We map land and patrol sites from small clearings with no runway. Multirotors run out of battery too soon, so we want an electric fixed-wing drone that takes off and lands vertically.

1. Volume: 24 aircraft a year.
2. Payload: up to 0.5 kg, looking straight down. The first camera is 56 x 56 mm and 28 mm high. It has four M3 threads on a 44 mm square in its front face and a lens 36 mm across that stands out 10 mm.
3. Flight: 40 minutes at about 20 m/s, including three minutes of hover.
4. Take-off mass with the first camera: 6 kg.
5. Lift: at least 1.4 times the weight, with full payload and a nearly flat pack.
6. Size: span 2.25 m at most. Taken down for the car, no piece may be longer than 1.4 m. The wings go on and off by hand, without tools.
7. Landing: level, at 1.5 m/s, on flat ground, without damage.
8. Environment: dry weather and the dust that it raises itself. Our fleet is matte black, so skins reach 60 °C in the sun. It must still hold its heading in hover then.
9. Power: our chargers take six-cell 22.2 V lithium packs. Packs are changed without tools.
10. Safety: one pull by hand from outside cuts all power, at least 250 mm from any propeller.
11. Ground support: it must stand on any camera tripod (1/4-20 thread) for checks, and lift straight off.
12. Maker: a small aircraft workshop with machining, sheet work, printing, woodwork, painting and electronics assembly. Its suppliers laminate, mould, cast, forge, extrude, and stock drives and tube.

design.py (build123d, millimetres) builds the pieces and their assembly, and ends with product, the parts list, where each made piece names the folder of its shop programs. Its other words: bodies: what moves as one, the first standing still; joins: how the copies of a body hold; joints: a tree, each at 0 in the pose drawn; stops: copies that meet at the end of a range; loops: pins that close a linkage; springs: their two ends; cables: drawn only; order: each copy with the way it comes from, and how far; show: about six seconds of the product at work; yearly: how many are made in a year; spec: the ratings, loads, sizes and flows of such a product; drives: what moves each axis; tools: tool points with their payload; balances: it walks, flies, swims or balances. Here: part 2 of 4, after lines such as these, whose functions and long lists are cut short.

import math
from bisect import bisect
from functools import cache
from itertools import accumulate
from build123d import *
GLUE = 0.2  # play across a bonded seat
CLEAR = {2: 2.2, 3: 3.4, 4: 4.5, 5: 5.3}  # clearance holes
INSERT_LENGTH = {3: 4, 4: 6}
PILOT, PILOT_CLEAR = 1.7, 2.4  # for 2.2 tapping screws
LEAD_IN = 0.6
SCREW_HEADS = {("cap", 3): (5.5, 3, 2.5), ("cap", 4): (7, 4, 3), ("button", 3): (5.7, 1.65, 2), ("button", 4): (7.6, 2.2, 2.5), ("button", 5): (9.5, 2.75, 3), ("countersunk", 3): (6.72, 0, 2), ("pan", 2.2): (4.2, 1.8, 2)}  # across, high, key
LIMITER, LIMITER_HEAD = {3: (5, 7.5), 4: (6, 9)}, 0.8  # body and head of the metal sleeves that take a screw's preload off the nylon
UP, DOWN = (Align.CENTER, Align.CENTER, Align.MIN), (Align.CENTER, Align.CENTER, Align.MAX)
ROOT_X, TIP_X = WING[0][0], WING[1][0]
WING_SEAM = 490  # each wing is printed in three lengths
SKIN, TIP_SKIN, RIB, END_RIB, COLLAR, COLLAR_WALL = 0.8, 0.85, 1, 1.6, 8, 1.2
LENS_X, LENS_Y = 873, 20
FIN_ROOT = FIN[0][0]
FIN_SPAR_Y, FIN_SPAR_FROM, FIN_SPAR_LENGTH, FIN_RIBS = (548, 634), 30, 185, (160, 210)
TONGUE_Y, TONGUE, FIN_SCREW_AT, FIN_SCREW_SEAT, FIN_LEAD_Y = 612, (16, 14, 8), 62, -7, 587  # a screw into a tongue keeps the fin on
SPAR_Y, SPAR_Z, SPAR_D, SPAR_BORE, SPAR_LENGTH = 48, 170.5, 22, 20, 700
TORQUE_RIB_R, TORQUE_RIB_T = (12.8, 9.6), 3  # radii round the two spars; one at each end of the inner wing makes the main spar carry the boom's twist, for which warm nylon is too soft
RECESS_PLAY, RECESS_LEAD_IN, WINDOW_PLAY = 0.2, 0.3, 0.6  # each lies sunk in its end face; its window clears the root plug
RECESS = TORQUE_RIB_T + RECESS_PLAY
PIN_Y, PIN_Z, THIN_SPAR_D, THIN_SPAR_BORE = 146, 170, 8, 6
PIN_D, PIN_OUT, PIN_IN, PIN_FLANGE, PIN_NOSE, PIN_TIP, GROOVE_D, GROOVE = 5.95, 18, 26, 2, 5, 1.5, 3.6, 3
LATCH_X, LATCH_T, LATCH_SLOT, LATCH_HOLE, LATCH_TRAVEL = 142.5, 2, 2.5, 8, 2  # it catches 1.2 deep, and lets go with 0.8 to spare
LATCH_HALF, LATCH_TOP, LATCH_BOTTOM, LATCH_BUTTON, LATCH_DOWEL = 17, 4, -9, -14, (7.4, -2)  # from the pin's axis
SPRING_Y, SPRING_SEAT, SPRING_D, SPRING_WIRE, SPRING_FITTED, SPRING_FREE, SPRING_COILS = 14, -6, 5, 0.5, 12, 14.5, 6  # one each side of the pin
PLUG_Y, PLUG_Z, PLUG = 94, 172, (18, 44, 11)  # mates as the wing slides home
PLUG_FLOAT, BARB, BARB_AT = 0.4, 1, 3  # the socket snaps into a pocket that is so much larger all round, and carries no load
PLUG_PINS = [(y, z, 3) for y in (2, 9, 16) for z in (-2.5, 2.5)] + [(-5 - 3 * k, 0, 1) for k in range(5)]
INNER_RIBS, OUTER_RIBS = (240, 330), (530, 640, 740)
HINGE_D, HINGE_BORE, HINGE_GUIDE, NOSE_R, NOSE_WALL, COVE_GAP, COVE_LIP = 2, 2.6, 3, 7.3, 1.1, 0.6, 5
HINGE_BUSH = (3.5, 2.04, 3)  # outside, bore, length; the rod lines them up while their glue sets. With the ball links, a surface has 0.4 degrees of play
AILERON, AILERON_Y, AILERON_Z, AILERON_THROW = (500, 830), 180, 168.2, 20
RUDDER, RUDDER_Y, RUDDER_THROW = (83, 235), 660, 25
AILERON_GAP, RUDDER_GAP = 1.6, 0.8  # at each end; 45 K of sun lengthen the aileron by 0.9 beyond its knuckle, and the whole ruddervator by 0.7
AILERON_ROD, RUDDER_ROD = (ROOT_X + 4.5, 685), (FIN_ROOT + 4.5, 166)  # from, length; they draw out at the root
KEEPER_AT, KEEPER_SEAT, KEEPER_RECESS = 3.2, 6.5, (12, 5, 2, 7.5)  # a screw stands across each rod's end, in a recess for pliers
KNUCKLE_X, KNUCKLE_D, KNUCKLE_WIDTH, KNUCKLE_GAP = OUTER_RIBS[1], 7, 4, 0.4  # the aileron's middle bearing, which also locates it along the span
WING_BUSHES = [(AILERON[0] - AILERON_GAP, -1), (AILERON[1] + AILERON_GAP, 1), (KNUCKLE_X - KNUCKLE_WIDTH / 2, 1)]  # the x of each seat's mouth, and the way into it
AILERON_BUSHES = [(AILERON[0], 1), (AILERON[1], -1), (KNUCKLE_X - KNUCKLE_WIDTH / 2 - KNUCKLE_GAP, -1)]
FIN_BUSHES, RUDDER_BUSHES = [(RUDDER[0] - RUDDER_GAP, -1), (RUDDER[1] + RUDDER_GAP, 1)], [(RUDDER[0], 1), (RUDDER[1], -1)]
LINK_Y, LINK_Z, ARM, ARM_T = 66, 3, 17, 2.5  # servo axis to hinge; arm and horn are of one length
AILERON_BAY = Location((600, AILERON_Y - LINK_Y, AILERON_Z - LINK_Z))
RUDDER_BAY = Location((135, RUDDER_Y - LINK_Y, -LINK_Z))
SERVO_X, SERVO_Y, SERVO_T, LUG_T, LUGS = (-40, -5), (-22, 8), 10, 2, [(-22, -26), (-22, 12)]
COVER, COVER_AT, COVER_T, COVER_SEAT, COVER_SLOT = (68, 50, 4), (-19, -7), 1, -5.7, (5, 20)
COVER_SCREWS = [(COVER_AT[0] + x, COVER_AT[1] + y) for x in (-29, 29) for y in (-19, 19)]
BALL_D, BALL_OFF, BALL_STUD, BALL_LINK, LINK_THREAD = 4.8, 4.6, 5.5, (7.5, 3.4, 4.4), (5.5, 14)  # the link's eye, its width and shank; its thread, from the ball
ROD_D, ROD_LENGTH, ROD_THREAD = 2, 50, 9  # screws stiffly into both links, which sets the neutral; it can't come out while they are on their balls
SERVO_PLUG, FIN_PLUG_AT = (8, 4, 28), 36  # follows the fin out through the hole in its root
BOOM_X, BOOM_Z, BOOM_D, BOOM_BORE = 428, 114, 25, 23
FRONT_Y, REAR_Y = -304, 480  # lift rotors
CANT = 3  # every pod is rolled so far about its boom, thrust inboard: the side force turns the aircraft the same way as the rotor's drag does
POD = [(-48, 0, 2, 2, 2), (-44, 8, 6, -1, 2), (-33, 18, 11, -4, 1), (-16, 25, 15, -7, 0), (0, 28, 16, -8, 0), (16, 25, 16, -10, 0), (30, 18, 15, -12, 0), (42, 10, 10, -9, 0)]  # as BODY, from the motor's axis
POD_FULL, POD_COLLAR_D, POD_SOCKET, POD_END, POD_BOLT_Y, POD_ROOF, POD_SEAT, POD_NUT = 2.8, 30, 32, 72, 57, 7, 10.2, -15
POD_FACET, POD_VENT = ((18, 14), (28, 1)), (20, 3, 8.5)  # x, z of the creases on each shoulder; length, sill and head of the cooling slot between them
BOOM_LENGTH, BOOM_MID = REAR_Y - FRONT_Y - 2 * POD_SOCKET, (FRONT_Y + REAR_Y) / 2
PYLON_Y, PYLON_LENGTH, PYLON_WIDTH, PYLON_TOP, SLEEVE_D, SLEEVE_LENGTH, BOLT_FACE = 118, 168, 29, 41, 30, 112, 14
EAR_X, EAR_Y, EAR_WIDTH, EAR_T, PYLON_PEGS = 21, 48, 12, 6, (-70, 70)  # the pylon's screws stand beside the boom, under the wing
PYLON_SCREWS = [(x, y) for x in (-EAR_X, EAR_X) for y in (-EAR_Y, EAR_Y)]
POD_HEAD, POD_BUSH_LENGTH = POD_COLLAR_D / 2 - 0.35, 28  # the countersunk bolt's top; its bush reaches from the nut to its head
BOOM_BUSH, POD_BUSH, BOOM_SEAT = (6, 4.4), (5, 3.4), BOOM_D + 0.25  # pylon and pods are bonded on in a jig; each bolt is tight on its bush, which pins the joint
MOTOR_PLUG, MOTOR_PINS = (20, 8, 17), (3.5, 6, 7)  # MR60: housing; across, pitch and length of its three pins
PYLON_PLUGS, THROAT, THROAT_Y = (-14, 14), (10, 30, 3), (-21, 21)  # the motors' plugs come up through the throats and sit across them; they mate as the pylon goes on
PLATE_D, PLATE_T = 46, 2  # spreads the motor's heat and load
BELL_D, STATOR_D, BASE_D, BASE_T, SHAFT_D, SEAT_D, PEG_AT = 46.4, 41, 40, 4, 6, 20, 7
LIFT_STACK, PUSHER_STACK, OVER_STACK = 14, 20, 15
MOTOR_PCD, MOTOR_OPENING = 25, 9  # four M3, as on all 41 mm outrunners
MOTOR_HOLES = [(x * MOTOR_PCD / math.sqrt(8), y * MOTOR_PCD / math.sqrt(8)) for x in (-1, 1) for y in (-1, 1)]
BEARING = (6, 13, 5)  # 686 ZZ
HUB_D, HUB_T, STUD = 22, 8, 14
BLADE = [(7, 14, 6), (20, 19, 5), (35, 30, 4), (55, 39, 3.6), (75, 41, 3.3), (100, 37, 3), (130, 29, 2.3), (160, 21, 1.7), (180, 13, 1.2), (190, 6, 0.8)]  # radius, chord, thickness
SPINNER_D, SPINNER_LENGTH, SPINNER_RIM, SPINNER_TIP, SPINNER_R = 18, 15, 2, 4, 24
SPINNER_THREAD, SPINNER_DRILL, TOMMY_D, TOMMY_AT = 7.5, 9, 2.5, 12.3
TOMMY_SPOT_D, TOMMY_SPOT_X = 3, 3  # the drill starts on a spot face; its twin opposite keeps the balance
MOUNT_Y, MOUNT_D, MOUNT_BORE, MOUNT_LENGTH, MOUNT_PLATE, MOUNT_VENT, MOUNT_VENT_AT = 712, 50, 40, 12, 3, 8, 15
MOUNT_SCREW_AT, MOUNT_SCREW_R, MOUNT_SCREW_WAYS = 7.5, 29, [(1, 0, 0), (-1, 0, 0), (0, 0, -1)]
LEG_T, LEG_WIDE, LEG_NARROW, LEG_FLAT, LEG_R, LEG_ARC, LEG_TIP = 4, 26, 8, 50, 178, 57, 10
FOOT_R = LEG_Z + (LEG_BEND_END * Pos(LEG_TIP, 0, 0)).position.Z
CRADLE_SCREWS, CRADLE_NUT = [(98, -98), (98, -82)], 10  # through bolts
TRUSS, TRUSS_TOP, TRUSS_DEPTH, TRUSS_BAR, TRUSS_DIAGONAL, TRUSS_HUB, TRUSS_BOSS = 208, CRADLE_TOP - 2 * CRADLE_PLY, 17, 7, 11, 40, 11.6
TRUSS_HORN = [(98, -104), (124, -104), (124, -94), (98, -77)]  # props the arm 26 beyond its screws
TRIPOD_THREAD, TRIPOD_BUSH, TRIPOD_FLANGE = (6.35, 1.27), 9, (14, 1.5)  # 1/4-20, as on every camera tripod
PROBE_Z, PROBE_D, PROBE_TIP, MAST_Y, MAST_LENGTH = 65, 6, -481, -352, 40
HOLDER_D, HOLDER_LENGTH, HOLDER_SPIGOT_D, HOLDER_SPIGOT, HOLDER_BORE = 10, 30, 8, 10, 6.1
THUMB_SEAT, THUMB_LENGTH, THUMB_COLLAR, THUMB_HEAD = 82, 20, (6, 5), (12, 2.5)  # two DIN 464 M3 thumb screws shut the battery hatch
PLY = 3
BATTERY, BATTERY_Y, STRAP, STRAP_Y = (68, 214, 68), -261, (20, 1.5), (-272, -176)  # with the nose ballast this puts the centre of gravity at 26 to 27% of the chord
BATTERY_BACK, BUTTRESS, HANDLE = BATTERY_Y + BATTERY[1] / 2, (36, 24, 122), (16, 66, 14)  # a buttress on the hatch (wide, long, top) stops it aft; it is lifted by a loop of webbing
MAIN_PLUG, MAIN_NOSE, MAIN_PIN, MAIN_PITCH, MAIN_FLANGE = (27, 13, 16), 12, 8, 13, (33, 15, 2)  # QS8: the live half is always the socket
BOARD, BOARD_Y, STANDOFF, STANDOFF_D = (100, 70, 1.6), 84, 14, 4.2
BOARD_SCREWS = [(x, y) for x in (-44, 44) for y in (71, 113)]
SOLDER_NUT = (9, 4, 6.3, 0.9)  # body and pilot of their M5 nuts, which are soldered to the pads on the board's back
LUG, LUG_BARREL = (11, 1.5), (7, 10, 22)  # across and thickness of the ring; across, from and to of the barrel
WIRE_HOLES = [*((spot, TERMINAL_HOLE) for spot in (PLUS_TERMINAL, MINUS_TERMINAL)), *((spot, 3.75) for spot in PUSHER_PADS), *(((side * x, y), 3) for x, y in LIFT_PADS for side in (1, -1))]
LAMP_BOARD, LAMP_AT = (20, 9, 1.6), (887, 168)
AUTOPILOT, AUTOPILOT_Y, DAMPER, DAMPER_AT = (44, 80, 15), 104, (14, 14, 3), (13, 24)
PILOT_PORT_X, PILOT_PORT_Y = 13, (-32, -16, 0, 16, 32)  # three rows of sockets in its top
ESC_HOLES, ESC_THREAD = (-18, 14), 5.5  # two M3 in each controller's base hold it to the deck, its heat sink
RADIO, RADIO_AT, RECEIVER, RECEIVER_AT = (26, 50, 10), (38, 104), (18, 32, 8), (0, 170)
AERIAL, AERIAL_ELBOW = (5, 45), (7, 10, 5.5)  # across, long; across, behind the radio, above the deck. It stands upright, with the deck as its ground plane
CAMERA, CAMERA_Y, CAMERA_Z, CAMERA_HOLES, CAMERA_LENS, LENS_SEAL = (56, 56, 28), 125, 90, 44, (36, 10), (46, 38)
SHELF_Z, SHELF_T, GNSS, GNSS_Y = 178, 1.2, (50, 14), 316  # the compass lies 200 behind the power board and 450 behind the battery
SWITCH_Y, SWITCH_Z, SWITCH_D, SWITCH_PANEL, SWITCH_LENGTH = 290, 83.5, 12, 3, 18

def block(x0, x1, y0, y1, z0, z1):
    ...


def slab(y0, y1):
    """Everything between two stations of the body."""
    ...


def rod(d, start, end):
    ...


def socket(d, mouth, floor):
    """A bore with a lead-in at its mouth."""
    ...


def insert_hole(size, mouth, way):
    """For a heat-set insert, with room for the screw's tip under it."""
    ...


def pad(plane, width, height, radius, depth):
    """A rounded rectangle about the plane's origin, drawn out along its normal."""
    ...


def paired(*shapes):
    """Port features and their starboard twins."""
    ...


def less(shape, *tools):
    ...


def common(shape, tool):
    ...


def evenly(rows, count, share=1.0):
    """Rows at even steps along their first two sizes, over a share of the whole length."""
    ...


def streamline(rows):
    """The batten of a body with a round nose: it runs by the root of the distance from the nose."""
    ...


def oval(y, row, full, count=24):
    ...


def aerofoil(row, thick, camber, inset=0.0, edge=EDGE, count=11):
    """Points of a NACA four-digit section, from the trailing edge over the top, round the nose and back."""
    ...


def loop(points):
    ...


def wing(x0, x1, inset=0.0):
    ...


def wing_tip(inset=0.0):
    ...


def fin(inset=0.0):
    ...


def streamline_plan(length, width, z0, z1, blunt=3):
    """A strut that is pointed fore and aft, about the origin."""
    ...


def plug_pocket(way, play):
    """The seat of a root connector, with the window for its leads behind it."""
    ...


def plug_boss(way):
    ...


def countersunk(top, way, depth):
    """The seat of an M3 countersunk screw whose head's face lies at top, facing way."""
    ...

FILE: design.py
def make_cradle_truss():
    """Origin in the middle of the face that sits on the tripod."""
    inner, apex = TRUSS / 2 - TRUSS_BAR, TRUSS_DIAGONAL / math.sqrt(2)
    screws = [(a * x, b * y) for a in (1, -1) for b in (1, -1) for x, y in CRADLE_SCREWS]
    with BuildSketch() as opening:
        Polygon((apex, 0), (inner, apex - inner), (inner, inner - apex), align=None)
        fillet(opening.vertices(), 5)
    with BuildSketch() as horns:
        Polygon(*TRUSS_HORN, align=None)
        fillet(horns.vertices().group_by(Axis.X)[-1], 3)
        mirror(about=Plane.YZ)
        mirror(about=Plane.XZ)
    with BuildPart() as truss:
        with BuildSketch(Plane.XY.offset(TRUSS_TOP)):
            RectangleRounded(TRUSS, TRUSS, 5)
            with PolarLocations(0, 4):
                add(opening.sketch, mode=Mode.SUBTRACT)
            add(horns.sketch)
        extrude(amount=-TRUSS_DEPTH)
        with BuildSketch():  # hub and bosses stand on the floor
            Circle(TRUSS_HUB / 2)
            with Locations(*screws):
                Circle(TRUSS_BOSS / 2)
        extrude(amount=TRUSS_TOP)
        Hole((TRIPOD_BUSH + GLUE) / 2)
        with Locations(*screws):
            Hole(CLEAR[4] / 2)
        with BuildSketch():
            with Locations(*screws):
                RegularPolygon(3.65, 6, major_radius=False)
        extrude(amount=CRADLE_NUT, mode=Mode.SUBTRACT)
    return truss.part


def make_probe_holder():
    """Origin on its shoulder, z forward."""
    with BuildPart() as holder:
        with BuildSketch(Plane.XZ):
            bore, spigot_r, outer = HOLDER_BORE / 2, HOLDER_SPIGOT_D / 2, HOLDER_D / 2
            Polygon((bore, -HOLDER_SPIGOT), (spigot_r - 0.3, -HOLDER_SPIGOT), (spigot_r, 0.3 - HOLDER_SPIGOT), (spigot_r, 0), (outer, 0), (outer, HOLDER_LENGTH - 4), (outer - 1, HOLDER_LENGTH), (bore, HOLDER_LENGTH), align=None)
        revolve(axis=Axis.Z)
    return holder.part


def make_pusher_mount():
    """A cup in the tail; origin on the face that carries the motor."""
    with BuildPart() as mount:
        Cylinder(MOUNT_D / 2, MOUNT_LENGTH, align=(Align.CENTER, Align.CENTER, Align.MAX))
        chamfer(mount.edges().filter_by(GeomType.CIRCLE).sort_by(Axis.Z)[0], LEAD_IN)
        with Locations((0, 0, -MOUNT_PLATE)):
            Cylinder(MOUNT_BORE / 2, MOUNT_LENGTH, align=(Align.CENTER, Align.CENTER, Align.MAX), mode=Mode.SUBTRACT)
        Hole(MOTOR_OPENING / 2)
        with Locations(*MOTOR_HOLES):
            Hole(CLEAR[3] / 2)
        with PolarLocations(MOUNT_VENT_AT, 4):
            Hole(MOUNT_VENT / 2)
        for x, _, z in MOUNT_SCREW_WAYS:  # M3
            add(rod(3, (x * (MOUNT_BORE / 2 - 1), -z * (MOUNT_BORE / 2 - 1), -MOUNT_SCREW_AT), (x * MOUNT_D, -z * MOUNT_D, -MOUNT_SCREW_AT)), mode=Mode.SUBTRACT)
    return mount.part


# ---------------------------------------------------------------- wings and tail


def rib(x0, x1, holes):
    """A rib with its lightening holes, each (y, z, length, height)."""
    return less(block(x0, x1, -50, 800, -50, 250), *(pad(Plane((x0 - 1, y, z), x_dir=(0, 1, 0), z_dir=(1, 0, 0)), long, high, min(long, high) / 2 - 0.5, x1 - x0 + 2) for y, z, long, high in holes))


WING_SPARS = [(SPAR_Y, SPAR_Z, SPAR_D), (PIN_Y, PIN_Z, THIN_SPAR_D)]
WING_ENDS = [(ROOT_X, 1), (WING_SEAM, -1)]  # the inner wing's end faces, and the way into each
NOSE_HOLE, MID_HOLE, AFT_HOLE = (21, 168.5, 16, 11), (99, 171, 70, 14), (200, 167.3, 26, 5)


def collars(x0, x1, spars=WING_SPARS):
    return [rod(d + GLUE + 2 * COLLAR_WALL, (x0, y, z), (x1, y, z)) for y, z, d in spars]


def spar_bores(x0, x1, spars=WING_SPARS):
    return [rod(d + GLUE, (x0, y, z), (x1, y, z)) for y, z, d in spars]


def ears(z, thick):
    """The two bars across the joint between pylon and wing."""
    return [pad(Plane(origin=(0, y, z)), 2 * EAR_X + EAR_WIDTH, EAR_WIDTH, EAR_WIDTH / 2 - 0.5, thick) for y in (-EAR_Y, EAR_Y)]


def bay_bosses(bay):
    """The frame of a servo's cover, and the bosses of cover and servo."""
    (x, y), (long, wide, _) = COVER_AT, COVER
    frame = block(x - long / 2 - 2, x + long / 2 + 2, y - wide / 2 - 2, y + wide / 2 + 2, -20, COVER_SEAT + 2)
    bosses = [frame, *(rod(6, (x, y, COVER_SEAT), (x, y, 2)) for x, y in COVER_SCREWS)]
    for (lug_x, lug_y), web_y in zip(LUGS, (y - wide / 2 + 1, y + wide / 2 - 1)):  # each post leans on a web between the two skins
        bosses += [rod(6, (lug_x, lug_y, LUG_T / 2), (lug_x, lug_y, 30)), block(lug_x - 2, lug_x + 2, *sorted((lug_y, web_y)), LUG_T / 2, 30)]
        bosses.append(block(lug_x - 14, lug_x + 14, web_y - RIB / 2, web_y + RIB / 2, -20, 30))
    return [bay * boss for boss in bosses]


def bay_cuts(bay):
    long, wide, corner = COVER
    under = Plane(origin=(*COVER_AT, -20))
    recess, opening = pad(under, long + 0.6, wide + 0.6, corner, 20 + COVER_SEAT), pad(under, long - 18, wide - 4, 2, 20 + COVER_SEAT + 2.5)
    return [bay * cut for cut in (recess, opening, *(rod(PILOT, (x, y, COVER_SEAT - 1), (x, y, 1)) for x, y in COVER_SCREWS), *(rod(PILOT, (x, y, 0), (x, y, 6.5)) for x, y in LUGS))]


def cove(span, gap, y, z):
    """The room in which a control surface swings."""
    x0, x1 = span[0] - gap, span[1] + gap
    return [block(x0, x1, y - COVE_LIP, y + 100, z - 30, z + 30), rod(2 * (NOSE_R + COVE_GAP), (x0, y, z), (x1, y, z))]


def bush_seats(bushes, y, z):
    return [rod(HINGE_BUSH[0] + GLUE, (x - way / 4, y, z), (x + way * HINGE_BUSH[2], y, z)) for x, way in bushes]


def keeper_cuts(x, y, z):
    """The recess round a hinge rod's end in a root face, and the seat and pilot hole of the screw that shuts it in."""
    at = Vector(x + KEEPER_AT, y, z)
    return [pad(Plane((x, y, z), x_dir=(0, 1, 0), z_dir=(1, 0, 0)), *KEEPER_RECESS), rod(4.6, at - (0, 0, 15), at - (0, 0, KEEPER_SEAT)), rod(PILOT, at - (0, 0, 15), at + (0, 0, 4.5))]


def control_surface(outer, inner, span, y, z, horn_x, bushes, knuckles=()):
    """A hollow flap with a round nose, a bearing rib at each end, and a horn underneath."""
    x0, x1 = span

    def rounded(radius, a, b):
        return block(a, b, y, y + 100, z - 30, z + 30).fuse(rod(2 * radius, (a, y, z), (b, y, z)))

    webs = [block(x - half, x + half, y - 10, y + 100, z - 30, z + 30) for x, half in ((horn_x, 1.5), ((horn_x + x1) / 2, RIB / 2))]
    notch = KNUCKLE_WIDTH / 2 + KNUCKLE_GAP
    webs += [block(x - notch - 4, x + notch + 2, y - 10, y + 13, z - 30, z + 30) for x in knuckles]
    with BuildPart() as flap:
        add(common(outer, rounded(NOSE_R, x0, x1)))
        with BuildSketch(Plane((horn_x - ARM_T / 2, y, z), x_dir=(0, 1, 0), z_dir=(1, 0, 0))):
            Polygon((2.5, 0), (-3.3, 1.1 - ARM), (3, -1.8 - ARM), (17, 0), align=None)
            with Locations((0, -ARM)):
                Circle(3.6)
                Circle(CLEAR[2] / 2, mode=Mode.SUBTRACT)
        extrude(amount=ARM_T)
        add(less(common(inner, rounded(NOSE_R - NOSE_WALL, x0 + 4, x1 - 4)), *webs), mode=Mode.SUBTRACT)
        add([rod(HINGE_BORE, (x0 - 1, y, z), (x1 + 1, y, z)), *bush_seats(bushes, y, z)], mode=Mode.SUBTRACT)
        add(rod(5, (x0 - 1, y + 9, z - 0.3), (x1 + 1, y + 9, z - 0.3)), mode=Mode.SUBTRACT)  # lets the powder out
        for x in knuckles:
            add(block(x - notch, x + notch, y - 10, y + KNUCKLE_D / 2 + 1.5, z - 30, z + 30), mode=Mode.SUBTRACT)
    return flap.part


def torque_rib_outline(grow=0.0):
    """Round both spars; origin on the main spar's axis, x aft, y up."""
    (front, rear), apart = (r + grow for r in TORQUE_RIB_R), Vector(PIN_Y - SPAR_Y, PIN_Z - SPAR_Z)
    aft = apart.normalized()
    up, down = (aft.rotate(Axis.Z, way * math.degrees(math.acos((front - rear) / apart.length))) for way in (1, -1))
    with BuildSketch() as outline:
        with BuildLine():
            ThreePointArc(up * front, aft * -front, down * front)
            Line(down * front, apart + down * rear)
            ThreePointArc(apart + down * rear, apart + aft * rear, apart + up * rear)
            Line(apart + up * rear, up * front)
        make_face()
    return outline.sketch


def torque_rib_recess(x, way):
    """In an end face of the inner wing, with a lead-in at its mouth."""
    stations = [(-RECESS_LEAD_IN, 2 * RECESS_LEAD_IN), (RECESS_LEAD_IN, 0), (RECESS, 0)]
    return Solid.make_loft([Plane((x + way * deep, SPAR_Y, SPAR_Z), x_dir=(0, 1, 0), z_dir=(1, 0, 0)) * torque_rib_outline(RECESS_PLAY / 2 + flare).wire() for deep, flare in stations], ruled=True)


def make_torque_rib():
    """Bonded to both spars with heat-resistant epoxy, but not to the nylon, which grows more with warmth. The anodising and the bond line keep the carbon off the metal."""
    outline = torque_rib_outline()
    with BuildPart() as plate:
        with BuildSketch():
            add(outline)
            for y, z, d in WING_SPARS:
                with Locations((y - SPAR_Y, z - SPAR_Z)):
                    Circle((d + GLUE) / 2, mode=Mode.SUBTRACT)
            with Locations((PLUG_Y - SPAR_Y, PLUG_Z - SPAR_Z)):  # for the root plug, or the leads to the outer wing
                RectangleRounded(PLUG[1] + WINDOW_PLAY, PLUG[2] + WINDOW_PLAY, 2, mode=Mode.SUBTRACT)
        extrude(amount=TORQUE_RIB_T / 2, both=True)
    return plate.part


@cache
def make_port_inner_wing():
    x0, x1, under = ROOT_X, WING_SEAM, BOOM_Z + PYLON_TOP
    holes, seat = [NOSE_HOLE, MID_HOLE, AFT_HOLE], Pos(BOOM_X, PYLON_Y, under)
    kept = [rib(x0 - 2, x0 + END_RIB, [NOSE_HOLE]), rib(x1 - END_RIB, x1 + 2, holes), plug_boss(1), *collars(x0 - 2, x0 + 2 * COLLAR), *collars(x1 - COLLAR, x1 + 2)]
    kept.append(block(x0 - 2, x0 + KEEPER_RECESS[3] + 1.5, AILERON_Y - 7.5, AILERON_Y + 7.5, 100, 250))
    lead_way = (PLUG_Y, PLUG_Z, PLUG[1] - 2, PLUG[2] - 1)  # narrower than the torque rib's window, which keeps the leads off its edges
    behind = block(x0 - 2, x1 + 2, SPAR_Y - TORQUE_RIB_R[0] - END_RIB, PIN_Y + TORQUE_RIB_R[1] + END_RIB, 100, 250)  # the end ribs step in round the recesses
    kept += [common(behind, rib(x0 - 2, x0 + RECESS + END_RIB, [NOSE_HOLE])), common(behind, rib(x1 - RECESS - END_RIB, x1 + 2, [lead_way]))]
    for x in INNER_RIBS:
        kept += [rib(x - RIB / 2, x + RIB / 2, holes), *collars(x - COLLAR / 2, x + COLLAR / 2)]
    for x in (BOOM_X - EAR_X, BOOM_X + EAR_X):  # the boom's hard point: two ribs with two bosses each, and webs between them
        kept += [rib(x - END_RIB / 2, x + END_RIB / 2, [NOSE_HOLE, (109, 170, 58, 12), AFT_HOLE]), *collars(x - COLLAR / 2, x + COLLAR / 2)]
    hard_point = [rod(9.5, (x, y, 0), (x, y, 10)) for x, y in PYLON_SCREWS] + [block(-EAR_X, EAR_X, y - 1, y + 1, 0, 11) for y in (-EAR_Y, EAR_Y)] + [rod(8, (0, y, 0), (0, y, 5)) for y in PYLON_PEGS]
    seat_cuts = [insert_hole(4, (x, y, 0), (0, 0, 1)) for x, y in PYLON_SCREWS] + [rod(4.3, (0, y, -1), (0, y, 2.5)) for y in PYLON_PEGS]
    wide, thick, high = MOTOR_PLUG
    for y in PYLON_PLUGS:  # each motor's socket stops under a web
        hard_point += [pad(Plane(origin=(0, y, 0)), wide + 3, thick + 3, 2, 9), block(-EAR_X, EAR_X, y - END_RIB / 2, y + END_RIB / 2, high, 50)]
        seat_cuts.append(pad(Plane(origin=(0, y, -1)), wide + GLUE, thick + GLUE, 1, 11))
    cuts = [*spar_bores(x0 - 1, x1 + 1), *plug_pocket(1, GLUE), *keeper_cuts(x0, AILERON_Y, AILERON_Z), *(seat * cut for cut in seat_cuts)]
    cuts += [torque_rib_recess(x, way) for x, way in WING_ENDS]
    cuts.append(rod(HINGE_GUIDE, (x0 + END_RIB + 5, AILERON_Y, AILERON_Z), (x1 + 1, AILERON_Y, AILERON_Z)))  # the ribs guide the aileron's hinge rod
    with BuildPart() as panel:
        add(wing(x0, x1))
        add([seat * part for part in (streamline_plan(PYLON_LENGTH, PYLON_WIDTH, 0, 11), *ears(0, 10))])  # the pylon's seat
        add(less(wing(x0 - 1, x1 + 1, SKIN), *kept, *(seat * part for part in hard_point)), mode=Mode.SUBTRACT)
        add(cuts, mode=Mode.SUBTRACT)
    return panel.part


@cache
def make_port_outer_wing():
    x0, x1 = WING_SEAM, TIP_X
    holes = [NOSE_HOLE, MID_HOLE, (161, 169.5, 12, 8)]
    kept = [rib(x0 - 2, x0 + END_RIB, holes), rib(x1 - END_RIB, x1 + 2, holes), *collars(x0 - 2, x0 + COLLAR), *collars(x1 - COLLAR, x1 + 2), *bay_bosses(AILERON_BAY)]
    kept.append(slab(AILERON_Y - NOSE_R - COVE_GAP - SKIN, 400).translate((TIP_X - 200, 0, 0)))  # the web ahead of the aileron
    for x in OUTER_RIBS:
        kept += [rib(x - RIB / 2, x + RIB / 2, holes), *collars(x - COLLAR / 2, x + COLLAR / 2)]
    a, b = KNUCKLE_X - KNUCKLE_WIDTH / 2, KNUCKLE_X + KNUCKLE_WIDTH / 2
    knuckle = [rod(KNUCKLE_D, (a, AILERON_Y, AILERON_Z), (b, AILERON_Y, AILERON_Z)), block(a, b, AILERON_Y - NOSE_R - COVE_GAP - SKIN / 2, AILERON_Y, AILERON_Z - 2.5, AILERON_Z + 2.5)]
    with BuildPart() as panel:
        add(wing(x0, x1))
        add(less(wing(x0 - 1, x1 + 1, SKIN), *kept), mode=Mode.SUBTRACT)
        add([*spar_bores(x0 - 1, x1 + 1), *cove(AILERON, AILERON_GAP, AILERON_Y, AILERON_Z), *bay_cuts(AILERON_BAY)], mode=Mode.SUBTRACT)
        add(knuckle)
        add([socket(HINGE_BORE, (x0, AILERON_Y, AILERON_Z), (x1 + 1, AILERON_Y, AILERON_Z)), *bush_seats(WING_BUSHES, AILERON_Y, AILERON_Z)], mode=Mode.SUBTRACT)
    return panel.part

@cache
def make_port_wing_tip():
    spar_end = ROOT_X + PIN_FLANGE + SPAR_LENGTH + 0.5
    kept = [rib(TIP_X - 2, TIP_X + END_RIB, [NOSE_HOLE, MID_HOLE, (161, 169.5, 12, 8)]), *collars(TIP_X - 2, spar_end + 1.5), block(LENS_X - 1.5, 1100, -50, LENS_Y + 1.5, 100, 250)]
    kept.append(rib(915, 915 + RIB, [(110, 173, 110, 11)]))
    with BuildPart() as tip:
        add(wing_tip())
        add(less(wing_tip(TIP_SKIN), *kept), mode=Mode.SUBTRACT)
        add(spar_bores(TIP_X - 1, spar_end), mode=Mode.SUBTRACT)
        add(block(LENS_X, 1100, -50, LENS_Y, 100, 250), mode=Mode.SUBTRACT)
        add(pad(Plane((LAMP_AT[0] - 7, LENS_Y - 1, LAMP_AT[1]), x_dir=(1, 0, 0), z_dir=(0, 1, 0)), 4.5, 7, 2, 4), mode=Mode.SUBTRACT)  # the lamp's lead
    return tip.part


@cache
def make_port_lens():
    with BuildPart() as lens:
        add(common(wing_tip(), block(LENS_X, 1100, -50, LENS_Y, 100, 250)))
        add(common(wing_tip(1.2), block(LENS_X + 1.5, LENS_X + 42, -50, LENS_Y + 1, 100, 250)), mode=Mode.SUBTRACT)
    return lens.part


@cache
def make_port_aileron():
    return control_surface(wing(WING_SEAM, TIP_X), wing(WING_SEAM - 1, TIP_X + 1, SKIN), AILERON, AILERON_Y, AILERON_Z, AILERON_BAY.position.X, AILERON_BUSHES, [KNUCKLE_X])


@cache
def make_port_fin():
    """In the fin's plane."""
    spars, (long, wide, thick) = [(y, 0, THIN_SPAR_D) for y in FIN_SPAR_Y], TONGUE
    spar_end, rod_end = FIN_SPAR_FROM + FIN_SPAR_LENGTH, sum(RUDDER_ROD) + 0.5
    kept = [rib(FIN_ROOT - 2, FIN_ROOT + END_RIB, [(505, 0, 55, 12), (FIN_LEAD_Y - 4, 0, 32, 12), (RUDDER_Y + 20, 0, 18, 5)]), *collars(FIN_ROOT - 2, FIN_ROOT + COLLAR, spars), *bay_bosses(RUDDER_BAY)]
    web = RUDDER_Y - NOSE_R - COVE_GAP - SKIN  # ahead of the ruddervator, with a bearing block and a rib at each end
    kept += [block(0, rod_end + 2, web, RUDDER_Y + 7.5, -30, 30), block(RUDDER[0] - RUDDER_GAP - RIB, RUDDER[1] + RUDDER_GAP + RIB, RUDDER_Y, 800, -30, 30)]
    for x in FIN_RIBS:
        kept += [rib(x - RIB / 2, x + RIB / 2, [(591, 0, 64, 11)]), *collars(x - COLLAR / 2, x + COLLAR - 1, spars)]
    cuts = [*spar_bores(FIN_ROOT - 1, spar_end, spars), *cove(RUDDER, RUDDER_GAP, RUDDER_Y, 0), rod(HINGE_BORE, (FIN_ROOT + 6, RUDDER_Y, 0), (rod_end, RUDDER_Y, 0)), *bay_cuts(RUDDER_BAY)]
    cuts += [*keeper_cuts(FIN_ROOT, RUDDER_Y, 0), *bush_seats(FIN_BUSHES, RUDDER_Y, 0)]
    with BuildPart() as panel:
        add(fin())
        add(less(fin(SKIN), *kept), mode=Mode.SUBTRACT)
        with Locations((FIN_ROOT, TONGUE_Y, 0)):
            Box(long, wide, thick, align=(Align.MAX, Align.CENTER, Align.CENTER))
        chamfer(panel.faces().sort_by(Axis.X)[0].edges(), LEAD_IN)
        add([*cuts, insert_hole(3, (FIN_SCREW_AT, TONGUE_Y, -thick / 2), (0, 0, 1))], mode=Mode.SUBTRACT)
    return panel.part


@cache
def make_port_ruddervator():
    return control_surface(fin(), fin(SKIN), RUDDER, RUDDER_Y, 0, RUDDER_BAY.position.X, RUDDER_BUSHES)


def starboard(port):
    with BuildPart() as twin:
        add(port.mirror(Plane.YZ))
    return twin.part


def make_starboard_inner_wing():
    return starboard(make_port_inner_wing())


def make_starboard_outer_wing():
    return starboard(make_port_outer_wing())


def make_starboard_wing_tip():
    return starboard(make_port_wing_tip())


def make_starboard_lens():
    return starboard(make_port_lens())


def make_starboard_aileron():
    return starboard(make_port_aileron())


def make_starboard_fin():
    return starboard(make_port_fin())


def make_starboard_ruddervator():
    return starboard(make_port_ruddervator())


def make_servo_cover():
    with BuildPart() as cover:
        with BuildSketch():
            with Locations(COVER_AT):
                RectangleRounded(*COVER)
            SlotOverall(COVER_SLOT[1], COVER_SLOT[0], rotation=90, mode=Mode.SUBTRACT)
            with Locations(*COVER_SCREWS):
                Circle(PILOT_CLEAR / 2, mode=Mode.SUBTRACT)
        extrude(amount=COVER_T / 2, both=True)
    return cover.part


def make_pushrod():
    """Both ends are threaded M2 for the ball links."""
    with BuildPart() as pushrod:
        Cylinder(ROD_D / 2, ROD_LENGTH)
    return pushrod.part


def make_wing_pin():
    """Origin on the root face, z toward the body. The cone lifts the lock plate, which then drops into the groove."""
    r, flange, near, far = PIN_D / 2, THIN_SPAR_D / 2, ROOT_X - LATCH_X - GROOVE / 2, ROOT_X - LATCH_X + GROOVE / 2
    with BuildPart() as pin:
        with BuildSketch(Plane.XZ):
            shank = [(0, -PIN_IN), (r - 0.5, -PIN_IN), (r, 0.5 - PIN_IN), (r, -PIN_FLANGE), (flange, -PIN_FLANGE), (flange, 0), (r, 0)]
            Polygon(*shank, (r, near), (GROOVE_D / 2, near), (GROOVE_D / 2, far), (r, far), (r, PIN_OUT - PIN_NOSE), (PIN_TIP / 2, PIN_OUT), (0, PIN_OUT), align=None)
        revolve(axis=Axis.Z)
    return pin.part


def make_lock_plate():
    """Origin on the wing pin's axis, x aft, y up. Its button stands out under the wing root."""
    cheek = SPRING_Y - SPRING_D / 2 - 0.7
    peg = [(SPRING_Y + 1.2, SPRING_SEAT), (SPRING_Y + 1.2, SPRING_SEAT + 3), (SPRING_Y - 1.2, SPRING_SEAT + 3), (SPRING_Y - 1.2, SPRING_SEAT)]
    half = [(7, LATCH_BUTTON), (7, LATCH_BOTTOM), (LATCH_HALF, LATCH_BOTTOM), (LATCH_HALF, SPRING_SEAT), *peg, (cheek, SPRING_SEAT), (cheek, LATCH_TOP)]
    with BuildPart() as plate:
        with BuildSketch() as outline:
            Polygon(*half, *[(-x, y) for x, y in half[::-1]], align=None)
            fillet(outline.vertices().group_by(Axis.Y)[0], 3)
            with Locations((0, (GROOVE_D - LATCH_HOLE) / 2)):
                Circle(LATCH_HOLE / 2, mode=Mode.SUBTRACT)
            with Locations((LATCH_DOWEL[0], LATCH_DOWEL[1] - LATCH_TRAVEL / 2)):  # the dowel keeps it in when the wing is off
                SlotCenterToCenter(LATCH_TRAVEL + 0.6, 2.5, rotation=90, mode=Mode.SUBTRACT)
        extrude(amount=LATCH_T / 2, both=True)
    return plate.part


def make_lock_spring():
    return tube(SPRING_D, SPRING_D - 2 * SPRING_WIRE, SPRING_FITTED)


# ---------------------------------------------------------------- booms


def make_pylon():
    """Origin on the boom's axis, at the cross bolt. It comes off the wing with its boom and both motors."""
    (wide, thick, high), ledge = MOTOR_PLUG, PYLON_TOP - MOTOR_PLUG[2]
    room = common(streamline_plan(PYLON_LENGTH - 14, PYLON_WIDTH - 2.8, 9, PYLON_TOP + 1), slab(PYLON_PEGS[0] + 4, PYLON_PEGS[1] - 4))
    kept = [rod(BOOM_SEAT + 3, (0, -PYLON_LENGTH, 0), (0, PYLON_LENGTH, 0)), *(slab(y - 1, y + 1) for y in (-EAR_Y, EAR_Y))]
    kept += [block(-20, 20, y - thick / 2 - 1.7, y + thick / 2 + 1.7, ledge - 3, PYLON_TOP + 2) for y in PYLON_PLUGS]
    with BuildPart() as pylon:
        Cylinder(SLEEVE_D / 2, SLEEVE_LENGTH, rotation=(90, 0, 0))
        chamfer(pylon.edges().filter_by(GeomType.CIRCLE), 1.2)
        add(streamline_plan(PYLON_LENGTH, PYLON_WIDTH, 0, PYLON_TOP))
        add(less(room, *kept), mode=Mode.SUBTRACT)
        add(ears(PYLON_TOP - EAR_T, EAR_T))
        with Locations(*[(0, y, PYLON_TOP) for y in PYLON_PEGS]):
            Cone(2, 1.7, 2, align=UP)
        Cylinder(BOOM_SEAT / 2, 2 * PYLON_LENGTH, rotation=(90, 0, 0), mode=Mode.SUBTRACT)
        add([pad(Plane(origin=(0, y, 0)), *THROAT, PYLON_TOP + 1) for y in THROAT_Y], mode=Mode.SUBTRACT)
        add([pad(Plane(origin=(0, y, ledge)), wide + 0.6, thick + 0.6, 1, high + 1) for y in PYLON_PLUGS], mode=Mode.SUBTRACT)  # the plugs float on a bead of silicone
        with Locations(*PYLON_SCREWS):
            Hole((LIMITER[4][0] + GLUE) / 2)
        add([rod(BOOM_BUSH[0] + GLUE, (-SLEEVE_D, 0, 0), (SLEEVE_D, 0, 0)), *paired(rod(10, (BOLT_FACE, 0, 0), (SLEEVE_D, 0, 0)))], mode=Mode.SUBTRACT)
    return pylon.part


def make_motor_pod():
    """Origin where the motor's axis meets the boom's; the collar points to +y."""
    lines, length, steps = streamline(POD), POD[-1][0] - POD[0][0], 14
    stations = [POD[0][0] + 0.2 + (length - 0.2) * (k / steps) ** 1.5 for k in range(steps + 1)]
    crest, chine = (Vector(x, 0, z) for x, z in POD_FACET)
    facet = pad(Plane(crest, x_dir=(0, 1, 0), z_dir=(chine - crest).cross(Vector(0, 1, 0))), 100, 60, 1, 10)
    long, sill, head = POD_VENT
    vent = pad(Plane((crest.X + 3, 0, (sill + head) / 2), x_dir=(0, 1, 0), z_dir=(1, 0, 0)), long, head - sill, 1, 10)
    with BuildPart() as pod:
        with BuildSketch(Plane.XZ.offset(-POD_END)):
            Circle(POD_COLLAR_D / 2)
        extrude(amount=POD_END - POD_SOCKET + 5)
        chamfer(pod.edges().filter_by(GeomType.CIRCLE), 1.2)
        add(Solid.make_loft([oval(y, lines(y), POD_FULL) for y in stations]))
        add(paired(facet, vent), mode=Mode.SUBTRACT)
        add(rod(12, (0, POD_BOLT_Y, 0), (0, POD_BOLT_Y, POD_NUT - 3.5)))  # the boss of the nut
        with BuildSketch(Plane.XY.offset(POD_NUT)):
            with Locations((0, POD_BOLT_Y)):
                RegularPolygon(2.9, 6, major_radius=False)
        extrude(amount=-5, mode=Mode.SUBTRACT)
        add(socket(BOOM_SEAT, (0, POD_END, 0), (0, POD_SOCKET, 0)), mode=Mode.SUBTRACT)
        add([countersunk((0, POD_BOLT_Y, POD_HEAD), (0, 0, 1), 40), rod(POD_BUSH[0] + GLUE, (0, POD_BOLT_Y, POD_NUT - 1), (0, POD_BOLT_Y, POD_HEAD))], mode=Mode.SUBTRACT)
        add(rod(BELL_D + 2.6, (0, 0, -30), (0, 0, POD_ROOF)), mode=Mode.SUBTRACT)
        add(rod(MOTOR_OPENING + 4, (0, 0, 0), (0, 0, POD_SEAT + 3)), mode=Mode.SUBTRACT)
        add(block(-5, 5, 11, POD_SOCKET + 1, -2, POD_ROOF + 1.5), mode=Mode.SUBTRACT)  # the motor's leads
        add(pad(Plane((0, 18, 0), x_dir=(1, 0, 0), z_dir=(0, 1, 0)), MOTOR_PLUG[0] + 1, MOTOR_PLUG[1] + 2, 1, POD_SOCKET - 17), mode=Mode.SUBTRACT)  # their plug passes here
        add([pad(Plane((0, -15, 3), x_dir=(1, 0, 0), z_dir=(0, -1, 0)), *size) for size in ((18, 7, 3, 23), (30, 7.6, 3, 16))], mode=Mode.SUBTRACT)  # lightening, here and in the roof
        add([rod(9, (x, y, 0), (x, y, POD_SEAT)) for x, y in ((14.5, 0), (-14.5, 0))] + [rod(12, (0, -16.5, 0), (0, -16.5, POD_SEAT + 2))], mode=Mode.SUBTRACT)
        for x, y in MOTOR_HOLES:
            add([rod(LIMITER[3][1] + 0.4, (x, y, POD_SEAT), (x, y, 30)), rod(LIMITER[3][0] + GLUE, (x, y, 0), (x, y, 30))], mode=Mode.SUBTRACT)
    return pod.part


def make_boom_bush():
    return tube(*BOOM_BUSH, 2 * BOLT_FACE)


def make_pod_bush():
    return tube(*POD_BUSH, POD_BUSH_LENGTH)


def make_motor_plate():
    with BuildPart() as plate:
        with BuildSketch():
            Circle(PLATE_D / 2)
            Circle(MOTOR_OPENING / 2, mode=Mode.SUBTRACT)
            with Locations(*MOTOR_HOLES):
                Circle(CLEAR[3] / 2, mode=Mode.SUBTRACT)
            with Locations((0, PLATE_D / 2)):
                SlotOverall(25, 9, rotation=90, mode=Mode.SUBTRACT)  # the leads
        extrude(amount=PLATE_T)
    return plate.part


def make_spinner():
    """The propeller's nut. Two pegs on the motor carry the torque, so no drag reaches its thread. Origin on the face that bears on the hub."""
    with BuildPart() as spinner:
        with BuildSketch(Plane.XZ):
            with BuildLine():
                point = SPINNER_DRILL + 2.5 / math.tan(math.radians(59))
                thread = [(0, point), (2.5, SPINNER_DRILL), (2.5, SPINNER_THREAD), (SHAFT_D / 2, SPINNER_THREAD), (SHAFT_D / 2, 0)]  # M6
                Polyline((SPINNER_TIP / 2, SPINNER_LENGTH), (0, SPINNER_LENGTH), *thread, (SPINNER_D / 2, 0), (SPINNER_D / 2, SPINNER_RIM))
                RadiusArc((SPINNER_D / 2, SPINNER_RIM), (SPINNER_TIP / 2, SPINNER_LENGTH), -SPINNER_R)
            make_face()
        revolve(axis=Axis.Z)
        add(paired(rod(TOMMY_SPOT_D, (TOMMY_SPOT_X, 0, TOMMY_AT), (SPINNER_D, 0, TOMMY_AT))), mode=Mode.SUBTRACT)
        add(rod(TOMMY_D, (-SPINNER_D, 0, TOMMY_AT), (SPINNER_D, 0, TOMMY_AT)), mode=Mode.SUBTRACT)  # for a tommy bar
    return spinner.part


# ---------------------------------------------------------------- circuit boards


def make_power_board():
    with BuildPart() as board:
        with BuildSketch():
            RectangleRounded(*BOARD[:2], 3)
            for (x, y), d in [*WIRE_HOLES, *((spot, 3.2) for spot in BOARD_SCREWS)]:
                with Locations((-x, y - BOARD_Y)):  # it hangs face down
                    Circle(d / 2, mode=Mode.SUBTRACT)
        extrude(amount=BOARD[2])
    return board.part


def make_lamp_board():
    with BuildPart() as board:
        with BuildSketch():
            RectangleRounded(*LAMP_BOARD[:2], 1)
        extrude(amount=LAMP_BOARD[2])
    return board.part


# ---------------------------------------------------------------- bought parts


def tube(d, bore, length):
    with BuildPart() as piece:
        with BuildSketch():
            Circle(d / 2)
            Circle(bore / 2, mode=Mode.SUBTRACT)
        extrude(amount=length)
    return piece.part


def boom_tube(side):
    """Along y, origin at the pylon's cross bolt; the holes for the pods' bolts lean inboard."""
    y0 = BOOM_MID - BOOM_LENGTH / 2 - PYLON_Y
    with BuildPart() as boom:
        with BuildSketch(Plane.XZ.offset(-y0)):
            Circle(BOOM_D / 2)
            Circle(BOOM_BORE / 2, mode=Mode.SUBTRACT)
        extrude(amount=-BOOM_LENGTH)
        add(rod(BOOM_BUSH[0] + 0.1, (-BOOM_D, 0, 0), (BOOM_D, 0, 0)), mode=Mode.SUBTRACT)
        for y in (FRONT_Y + POD_BOLT_Y - PYLON_Y, REAR_Y - POD_BOLT_Y - PYLON_Y):
            add(Rot(0, -side * CANT, 0) * rod(POD_BUSH[0] + 0.1, (0, y, -BOOM_D), (0, y, BOOM_D)), mode=Mode.SUBTRACT)
        add([pad(Plane(origin=(0, y, 0)), *(size + 2 for size in THROAT), BOOM_D) for y in THROAT_Y], mode=Mode.SUBTRACT)  # wider than the pylon's throats, which keep the leads off their edges
    return boom.part


def hinge_rod(length):
    with BuildPart() as piece:
        Cylinder(HINGE_D / 2, length, align=UP)
    return piece.part


def make_grommet():
    """Origin on the wall's face, its flange below."""
    with BuildPart() as grommet:
        Cylinder(MOUNT_VENT / 2 + 0.15, MOUNT_PLATE, align=UP)
        Cylinder(MOUNT_VENT / 2 + 0.8, 1.2, align=DOWN)
        Hole(3)
    return grommet.part


def motor_plug(pins, length=MOTOR_PLUG[2]):
    """MR60; mating face on z = 0, the housing below it. One round end keys it."""
    d, pitch, long = MOTOR_PINS
    with BuildPart() as housing:
        with BuildSketch() as outline:
            Rectangle(*MOTOR_PLUG[:2])
            fillet(outline.vertices().group_by(Axis.X)[0], 3.5)
            fillet(outline.vertices().group_by(Axis.X)[-1], 1)
        extrude(amount=-length)
        with GridLocations(pitch, 0, 3, 1):
            if pins:
                Cylinder(d / 2, long, align=UP)
            elif pins is not None:
                Hole(d / 2, long + 0.5)
    return housing.part


def make_pusher_connector():
    """Plug and socket as one"""
    return motor_plug(None, 2 * MOTOR_PLUG[2])


def make_signal_connector():
    """Plug and socket as one"""
    with BuildPart() as housing:
        with BuildSketch() as outline:
            Rectangle(*SERVO_PLUG[:2])
            chamfer(outline.vertices().group_by(Axis.Y)[0], 0.8)
        extrude(amount=SERVO_PLUG[2])
    return housing.part


def limiter(size, length):
    """Origin under its head, its body to -z."""
    body, head = LIMITER[size]
    with BuildPart() as sleeve:
        Cylinder(body / 2, length, align=DOWN)
        Cylinder(head / 2, LIMITER_HEAD, align=UP)
        Hole(size / 2 + 0.1)
    return sleeve.part


def make_link_ball():
    """Origin on the face that bears on the arm, its stud to -z."""
    with BuildPart() as ball:
        with BuildSketch():
            RegularPolygon(2, 6, major_radius=False)
        extrude(amount=1.5)
        add(rod(ROD_D, (0, 0, -BALL_STUD), (0, 0, BALL_OFF)))
        with Locations((0, 0, BALL_OFF)):
            Sphere(BALL_D / 2)
        split(bisect_by=Plane.XY.offset(BALL_OFF + 2), keep=Keep.BOTTOM)
    return ball.part


def make_link_socket():
    """Origin in the ball's middle, its shank along x."""
    eye, wide, shank = BALL_LINK
    with BuildPart() as link:
        Cylinder(eye / 2, wide)
        add(rod(shank, (BALL_D / 2 + 0.4, 0, 0), (LINK_THREAD[1], 0, 0)))
        Sphere(BALL_D / 2 + 0.01, mode=Mode.SUBTRACT)
        add(rod(ROD_D, *((x, 0, 0) for x in LINK_THREAD)), mode=Mode.SUBTRACT)
    return link.part


def motor_base(stack):
    """Mounting face on z = 0, shaft to +z."""
    top = stack + OVER_STACK - 5
    with BuildPart() as base:
        with BuildSketch():
            Circle(BASE_D / 2)
            with PolarLocations(BASE_D / 2, 4):
                Circle(8, mode=Mode.SUBTRACT)  # open between four arms
            with Locations(*MOTOR_HOLES):
                Circle(1.5, mode=Mode.SUBTRACT)
        extrude(amount=BASE_T)
        Cylinder(8.5, top, align=UP)  # the bearing tube
        Hole(BEARING[1] / 2 - 1)
        with Locations((0, 0, 0), (0, 0, top)):
            Cylinder(BEARING[1] / 2, 2 * BEARING[2] + 3, mode=Mode.SUBTRACT)
    return base.part


def motor_stator(stack):
    with BuildPart() as stator:
        with Locations((0, 0, BASE_T + 3 + stack / 2)):
            Cylinder(STATOR_D / 2, stack)  # laminations
            Cylinder(STATOR_D / 2 - 1.5, stack + 4)  # coils
            Cylinder(8.5, 2 * stack, mode=Mode.SUBTRACT)
            with PolarLocations(STATOR_D / 2 - 3, 12):
                Box(11, 1.5, 2 * stack, mode=Mode.SUBTRACT)
    return stator.part


def motor_bell(stack):
    seat = stack + OVER_STACK
    with BuildPart() as bell:
        with BuildSketch(Plane.XY.offset(BASE_T + 0.5)):
            Circle(BELL_D / 2)
            Circle(STATOR_D / 2 + 0.3, mode=Mode.SUBTRACT)
            with PolarLocations(STATOR_D / 2 + 0.3, 14):
                Rectangle(3, 1.5, mode=Mode.SUBTRACT)  # between 14 magnets
        extrude(amount=seat - BASE_T - 6.5)
        with BuildSketch(Plane.XZ):  # the conical cap
            Polygon((0, seat - 3), (13.5, seat - 3), (STATOR_D / 2 + 0.3, seat - 6), (BELL_D / 2, seat - 6), (BELL_D / 2, seat - 5.5), (14, seat - 1.5), (0, seat - 1.5), align=None)
        revolve(axis=Axis.Z)
        with BuildSketch(Plane.XY.offset(seat)):
            with PolarLocations(15.5, 6):
                RectangleRounded(8, 9, 2)  # air windows
        extrude(amount=-6, mode=Mode.SUBTRACT)
        with Locations((0, 0, seat - 3)):
            Cylinder(SEAT_D / 2, 3, align=UP)
        with Locations((0, 0, 0.3)):
            Cylinder(SHAFT_D / 2, seat + STUD - 0.3, align=UP)
        with Locations((0, PEG_AT, seat), (0, -PEG_AT, seat)):
            Cylinder(1.5, 3, align=UP)  # two pegs drive the propeller
    return bell.part


def propeller(diameter, pitch, share, hand):
    """Two blades along x; thrust to +z; hand is 1 if it turns anticlockwise seen from there."""
    sections = []
    for radius, chord, thick in evenly(BLADE, 12):
        radius, chord = radius * diameter / 2 / BLADE[-1][0], chord * share
        angle = math.atan(pitch * radius / (2 * math.pi * (radius**2 + 25**2)))
        y, z = chord * math.cos(angle), chord * math.sin(angle)
        sections.append(loop(aerofoil((radius, -0.4 * y, 0.6 * y, 0.3 * z, -0.7 * z), thick / chord, 0.03, edge=0.4, count=6)))
    blade = Solid.make_loft(sections)
    with BuildPart() as prop:
        Cylinder(HUB_D / 2, HUB_T)
        with PolarLocations(0, 2):
            add(blade.mirror(Plane.XZ) if hand > 0 else blade)
        Hole(SHAFT_D / 2 + 0.05)
        with Locations((0, PEG_AT, HUB_T / 2), (0, -PEG_AT, HUB_T / 2)):
            Hole(1.55, 3.5)
    return prop.part


def make_servo_case():
    """Origin on the output's axis, in the plane of the arm."""
    with BuildPart() as case:
        with Locations((sum(SERVO_X) / 2, sum(SERVO_Y) / 2)):
            Box(SERVO_X[1] - SERVO_X[0], SERVO_Y[1] - SERVO_Y[0], SERVO_T)
        with BuildSketch():
            with Locations((LUGS[0][0], sum(SERVO_Y) / 2)):
                SlotCenterToCenter(LUGS[1][1] - LUGS[0][1], 6, rotation=90)
            with Locations(*LUGS):
                Circle(PILOT_CLEAR / 2, mode=Mode.SUBTRACT)
        extrude(amount=LUG_T / 2, both=True)
        add(rod(9, (SERVO_X[1], 0, 0), (SERVO_X[1] + 2, 0, 0)))  # the output's ball bearing
        add(rod(5.1, (SERVO_X[1] - 6.1, 0, 0), (0, 0, 0)), mode=Mode.SUBTRACT)
    return case.part


def make_servo_output():
    with BuildPart() as output:
        with BuildSketch(Plane.YZ):
            with Locations((0, -ARM / 2)):
                SlotCenterToCenter(ARM, 6, rotation=90)
            with Locations((0, -ARM)):
                Circle(CLEAR[2] / 2, mode=Mode.SUBTRACT)
        extrude(amount=ARM_T / 2, both=True)
        add([rod(5, (SERVO_X[1] - 6, 0, 0), (0, 0, 0)), rod(7.5, (SERVO_X[1] + 2.2, 0, 0), (ARM_T / 2 + 1, 0, 0))])
    return output.part


def root_connector(pins):
    """Mating face on z = 0, the housing below it."""
    with BuildPart() as housing:
        with BuildSketch():
            RectangleRounded(*PLUG[1:], 2)
        extrude(amount=-PLUG[0])
        for y, z, d in PLUG_PINS:
            with Locations((y, z)):
                if pins:
                    Cylinder(d / 2, 7, align=UP)
                else:
                    Hole(d / 2 + 0.02, 7.5)
        if not pins:  # a sprung latch at each end
            end = PLUG[1] / 2
            barb = Solid.extrude(Face(Wire.make_polygon([(end, -2.5, -BARB_AT), (end + BARB, -2.5, -BARB_AT), (end, -2.5, -BARB_AT - 3.5)])), (0, 5, 0))
            add(paired(barb))
            add(paired(block(end - 2.2, end - 1, -10, 10, -14, 1)), mode=Mode.SUBTRACT)
    return housing.part


def main_outline(inset=0.0):
    """QS8; two bevelled corners key it."""
    with BuildSketch() as outline:
        Rectangle(MAIN_PLUG[0] - 2 * inset, MAIN_PLUG[1] - 2 * inset)
        chamfer(outline.vertices().group_by(Axis.X)[0], 3 - 0.6 * inset)
    return outline.sketch


def main_socket(flanged=False):
    """Origin on the shoulder that the plug meets; its contacts lie sunk in the nose above it."""
    body, nose = main_outline(), main_outline(1.3)
    with BuildPart() as housing:
        extrude(body, amount=-MAIN_PLUG[2])
        extrude(nose, amount=MAIN_NOSE - 0.2)
        if flanged:
            add(pad(Plane.XY.offset(-MAIN_FLANGE[2]), *MAIN_FLANGE[:2], 1, MAIN_FLANGE[2]))
        with GridLocations(MAIN_PITCH, 0, 2, 1):
            Cylinder(MAIN_PIN / 2, MAIN_NOSE, align=UP, mode=Mode.SUBTRACT)
    return housing.part


def main_plug(bridged=False):
    """Origin in the mouth of the shroud round its pins. The bridged one has a finger ring."""
    body, mouth, length = main_outline(), main_outline(1.2), MAIN_NOSE + MAIN_PLUG[2]
    with BuildPart() as housing:
        extrude(body, amount=length)
        extrude(mouth, amount=MAIN_NOSE, mode=Mode.SUBTRACT)
        with Locations((0, 0, MAIN_NOSE)), GridLocations(MAIN_PITCH, 0, 2, 1):
            Cylinder(MAIN_PIN / 2 + 0.02, MAIN_NOSE - 1, align=DOWN)
        if bridged:
            with BuildSketch(Plane.XZ):
                with Locations((0, length + 10)):
                    Circle(12)
                    Circle(9, mode=Mode.SUBTRACT)
            extrude(amount=2, both=True)
    return housing.part


def make_lug():
    """Origin on the face that bears on the board, its barrel along y."""
    (across, thick), (barrel, start, end) = LUG, LUG_BARREL
    with BuildPart() as lug:
        with BuildSketch():
            Circle(across / 2)
            Rectangle(barrel - 1, start + 2, align=(Align.CENTER, Align.MIN))
            Circle(CLEAR[5] / 2, mode=Mode.SUBTRACT)
        extrude(amount=thick)
        add(rod(barrel, (0, start, barrel / 2 + 0.2), (0, end, barrel / 2 + 0.2)))
    return lug.part


def make_terminal_nut():
    body, high, pilot, deep = SOLDER_NUT
    with BuildPart() as nut:
        Cylinder(body / 2, high, align=UP)
        Cylinder(pilot / 2, deep, align=DOWN)
        Hole(2.5)
    return nut.part


def make_thumb_screw():
    """Origin on the face that bears on the work."""
    with BuildPart() as piece:
        Cylinder(1.5, THUMB_LENGTH, align=DOWN)
        Cylinder(THUMB_COLLAR[0] / 2, THUMB_COLLAR[1], align=UP)
        with BuildSketch(Plane.XY.offset(THUMB_COLLAR[1])):
            Circle(THUMB_HEAD[0] / 2)
            with PolarLocations(THUMB_HEAD[0] / 2, 24):
                Rectangle(0.5, 0.5, rotation=45, mode=Mode.SUBTRACT)
        extrude(amount=THUMB_HEAD[1])
    return piece.part


def cased(size, corner=3, ports=()):
    """A boxed unit that hangs from z = 0, with its sockets: (x, y, z, along x, along y)."""
    with BuildPart() as unit:
        with BuildSketch():
            RectangleRounded(*size[:2], corner)
        extrude(amount=-size[2])
        chamfer(unit.edges().group_by(Axis.Z)[0], 0.8)
        for x, y, z, wide, long in ports:
            with Locations((x, y, z)):
                Box(wide, long, 4, mode=Mode.SUBTRACT)
    return unit.part


def speed_controller(size):
    with BuildPart() as unit:
        add(cased(size, 2))
        with Locations((0, 0, -size[2])), GridLocations(4, 0, 5, 1):
            Box(2, size[1] - 14, 4, mode=Mode.SUBTRACT)  # the fins of its heat sink
        add([rod(3, (0, y, 0), (0, y, -ESC_THREAD)) for y in ESC_HOLES], mode=Mode.SUBTRACT)
        d, pitch, long = MOTOR_PINS
        add([rod(d - 0.04, (x, size[1] / 2, -size[2] / 2), (x, size[1] / 2 - long - 0.5, -size[2] / 2)) for x in (-pitch, 0, pitch)], mode=Mode.SUBTRACT)  # the motor's socket
    return unit.part


def make_autopilot():
    return cased(AUTOPILOT, 3, [(x, y, -AUTOPILOT[2], 9, 4) for x in (-PILOT_PORT_X, 0, PILOT_PORT_X) for y in PILOT_PORT_Y])


def make_radio():
    (d, long), (elbow_d, behind, high) = AERIAL, AERIAL_ELBOW
    elbow = Vector(0, RADIO[1] / 2 + behind, -high)
    with BuildPart() as radio:
        add(cased(RADIO))
        add([rod(elbow_d, elbow - (0, behind + 1, 0), elbow + (0, elbow_d / 2, 0)), rod(d, elbow, elbow - (0, 0, long))])  # its aerial
    return radio.part


def make_gnss():
    with BuildPart() as puck:
        Cylinder(GNSS[0] / 2, GNSS[1], align=UP)
        fillet(puck.edges().group_by(Axis.Z)[-1], 4)
    return puck.part


def make_camera():
    """Looks down; origin on its front face."""
    with BuildPart() as camera:
        with BuildSketch():
            RectangleRounded(*CAMERA[:2], 4)
        extrude(amount=CAMERA[2])
        add(rod(CAMERA_LENS[0], (0, 0, -CAMERA_LENS[1]), (0, 0, 0)))
        add(rod(CAMERA_LENS[0] - 8, (0, 0, -CAMERA_LENS[1]), (0, 0, 2 - CAMERA_LENS[1])), mode=Mode.SUBTRACT)
        with GridLocations(CAMERA_HOLES, CAMERA_HOLES, 2, 2):
            Cylinder(1.5, 6, align=UP, mode=Mode.SUBTRACT)
    return camera.part


def make_battery():
    with BuildPart() as battery:
        with BuildSketch(Plane.XZ):
            RectangleRounded(BATTERY[0], BATTERY[2], 8)
        extrude(amount=BATTERY[1] / 2, both=True)
        wide, long, deep = HANDLE
        with BuildSketch(Plane.YZ):
            with Locations((sum(STRAP_Y) / 2 - BATTERY_Y, -BATTERY[2] / 2)):
                RectangleRounded(long, 2 * deep, 10)
                RectangleRounded(long - 3, 2 * deep - 3, 8.5, mode=Mode.SUBTRACT)
        extrude(amount=wide / 2, both=True)
    return battery.part


def make_strap():
    """Round the battery and over the tray; origin in the battery's middle."""
    with BuildPart() as strap:
        with BuildSketch(Plane.XZ):
            for grow, mode in ((STRAP[1], Mode.ADD), (0, Mode.SUBTRACT)):
                half, low, high = BATTERY[0] / 2 + grow, -BATTERY[2] / 2 - grow, BATTERY[2] / 2 + PLY + grow
                outline = Face(Wire.make_polygon([(-half, low), (half, low), (half, high), (-half, high)]))
                add(outline.fillet_2d(8 + grow, outline.vertices().group_by(Axis.Y)[0]), mode=mode)
        extrude(amount=STRAP[0] / 2, both=True)
    return strap.part

def make_probe():
    """Origin at its tip, z aft."""
    with BuildPart() as probe:
        Cylinder(PROBE_D / 2, MAST_Y + HOLDER_SPIGOT - PROBE_TIP, align=UP)
        fillet(probe.edges().group_by(Axis.Z)[0], 1.8)
        Cylinder(1, 60, align=UP, mode=Mode.SUBTRACT)
    return probe.part


def make_foot():
    """Origin at the leg's tip."""
    with BuildPart() as foot:
        with BuildSketch(Plane.XZ):
            Circle(FOOT_R)
            Rectangle(LEG_TIP - 1, 2 * FOOT_R, align=(Align.MAX, Align.CENTER))
        extrude(amount=LEG_NARROW / 2 + 1.5, both=True)
        fillet(foot.edges().filter_by(Axis.Y, reverse=True).filter_by_position(Axis.X, 2 - LEG_TIP, 10), 1.2)
        Box(12, LEG_NARROW - 0.6, LEG_T - 0.6, align=(Align.MAX, Align.CENTER, Align.CENTER), mode=Mode.SUBTRACT)
    return foot.part


def make_switch():
    """Origin on the panel's outer face, its barrel to +z."""
    with BuildPart() as switch:
        Cylinder(SWITCH_D / 2, SWITCH_LENGTH, align=UP)
        Cylinder(SWITCH_D / 2 + 1.2, 1.5, align=DOWN)
        Cylinder(4, 2.5, align=DOWN)
    return switch.part


def hexagon(flats, height, bore, collar=0.0):
    """A nut on z = 0; with a collar, a nylon-insert nut."""
    with BuildPart() as nut:
        with BuildSketch():
            RegularPolygon(flats / 2, 6, major_radius=False)
        extrude(amount=height)
        if collar:
            Cylinder(flats / 2 - 0.2, height + collar, align=UP)
        Hole(bore / 2)
    return nut.part


def screw(head, d, length):
    """Origin on the face that bears on the work (a countersunk screw's on top of its head), shank to -z."""
    wide, high, key = SCREW_HEADS[head, d]
    r, w = d / 2, wide / 2
    tip = [(0, -length), (0.2, -length), (r, 0.8 * d - length)] if head == "pan" else [(0, -length), (0.8 * r, -length), (r, 0.12 * d - length)]
    top = {
        "cap": [(r, 0), (w, 0), (w, 0.9 * high), (0.9 * w, high), (0, high)],
        "button": [(r, 0), (w, 0), (w, 0.2 * high), (0.8 * w, 0.65 * high), (0.5 * w, high), (0, high)],
        "pan": [(r, 0), (w, 0), (w, 0.55 * high), (0.65 * w, high), (0, high)],
        "countersunk": [(r, r - w), (w, 0), (0, 0)],
    }[head]
    with BuildPart() as piece:
        with BuildSketch(Plane.XZ):
            Polygon(*tip, *top, align=None)
        revolve(axis=Axis.Z)
        with BuildSketch(Plane.XY.offset(high)):
            if head == "pan":
                with PolarLocations(0, 2, angular_range=180):
                    Rectangle(key, 0.25 * key)
            else:
                RegularPolygon(key / 2, 6, major_radius=False)
        extrude(amount=-0.35 * d, mode=Mode.SUBTRACT)
    return piece.part


def make_tripod_bush():
    with BuildPart() as bush:
        Cylinder(TRIPOD_BUSH / 2, TRUSS_TOP, align=UP)
        with Locations((0, 0, TRUSS_TOP)):
            Cylinder(TRIPOD_FLANGE[0] / 2, TRIPOD_FLANGE[1], align=UP)
        Hole(TRIPOD_THREAD[0] / 2)
    return bush.part


def make_dowel():
    with BuildPart() as dowel:
        Cylinder(1, 12, align=UP)
    return dowel.part


def insert(size):
    with BuildPart() as bush:
        Cylinder((size + 1) / 2, INSERT_LENGTH[size], align=DOWN)
        Hole(size / 2)
    return bush.part
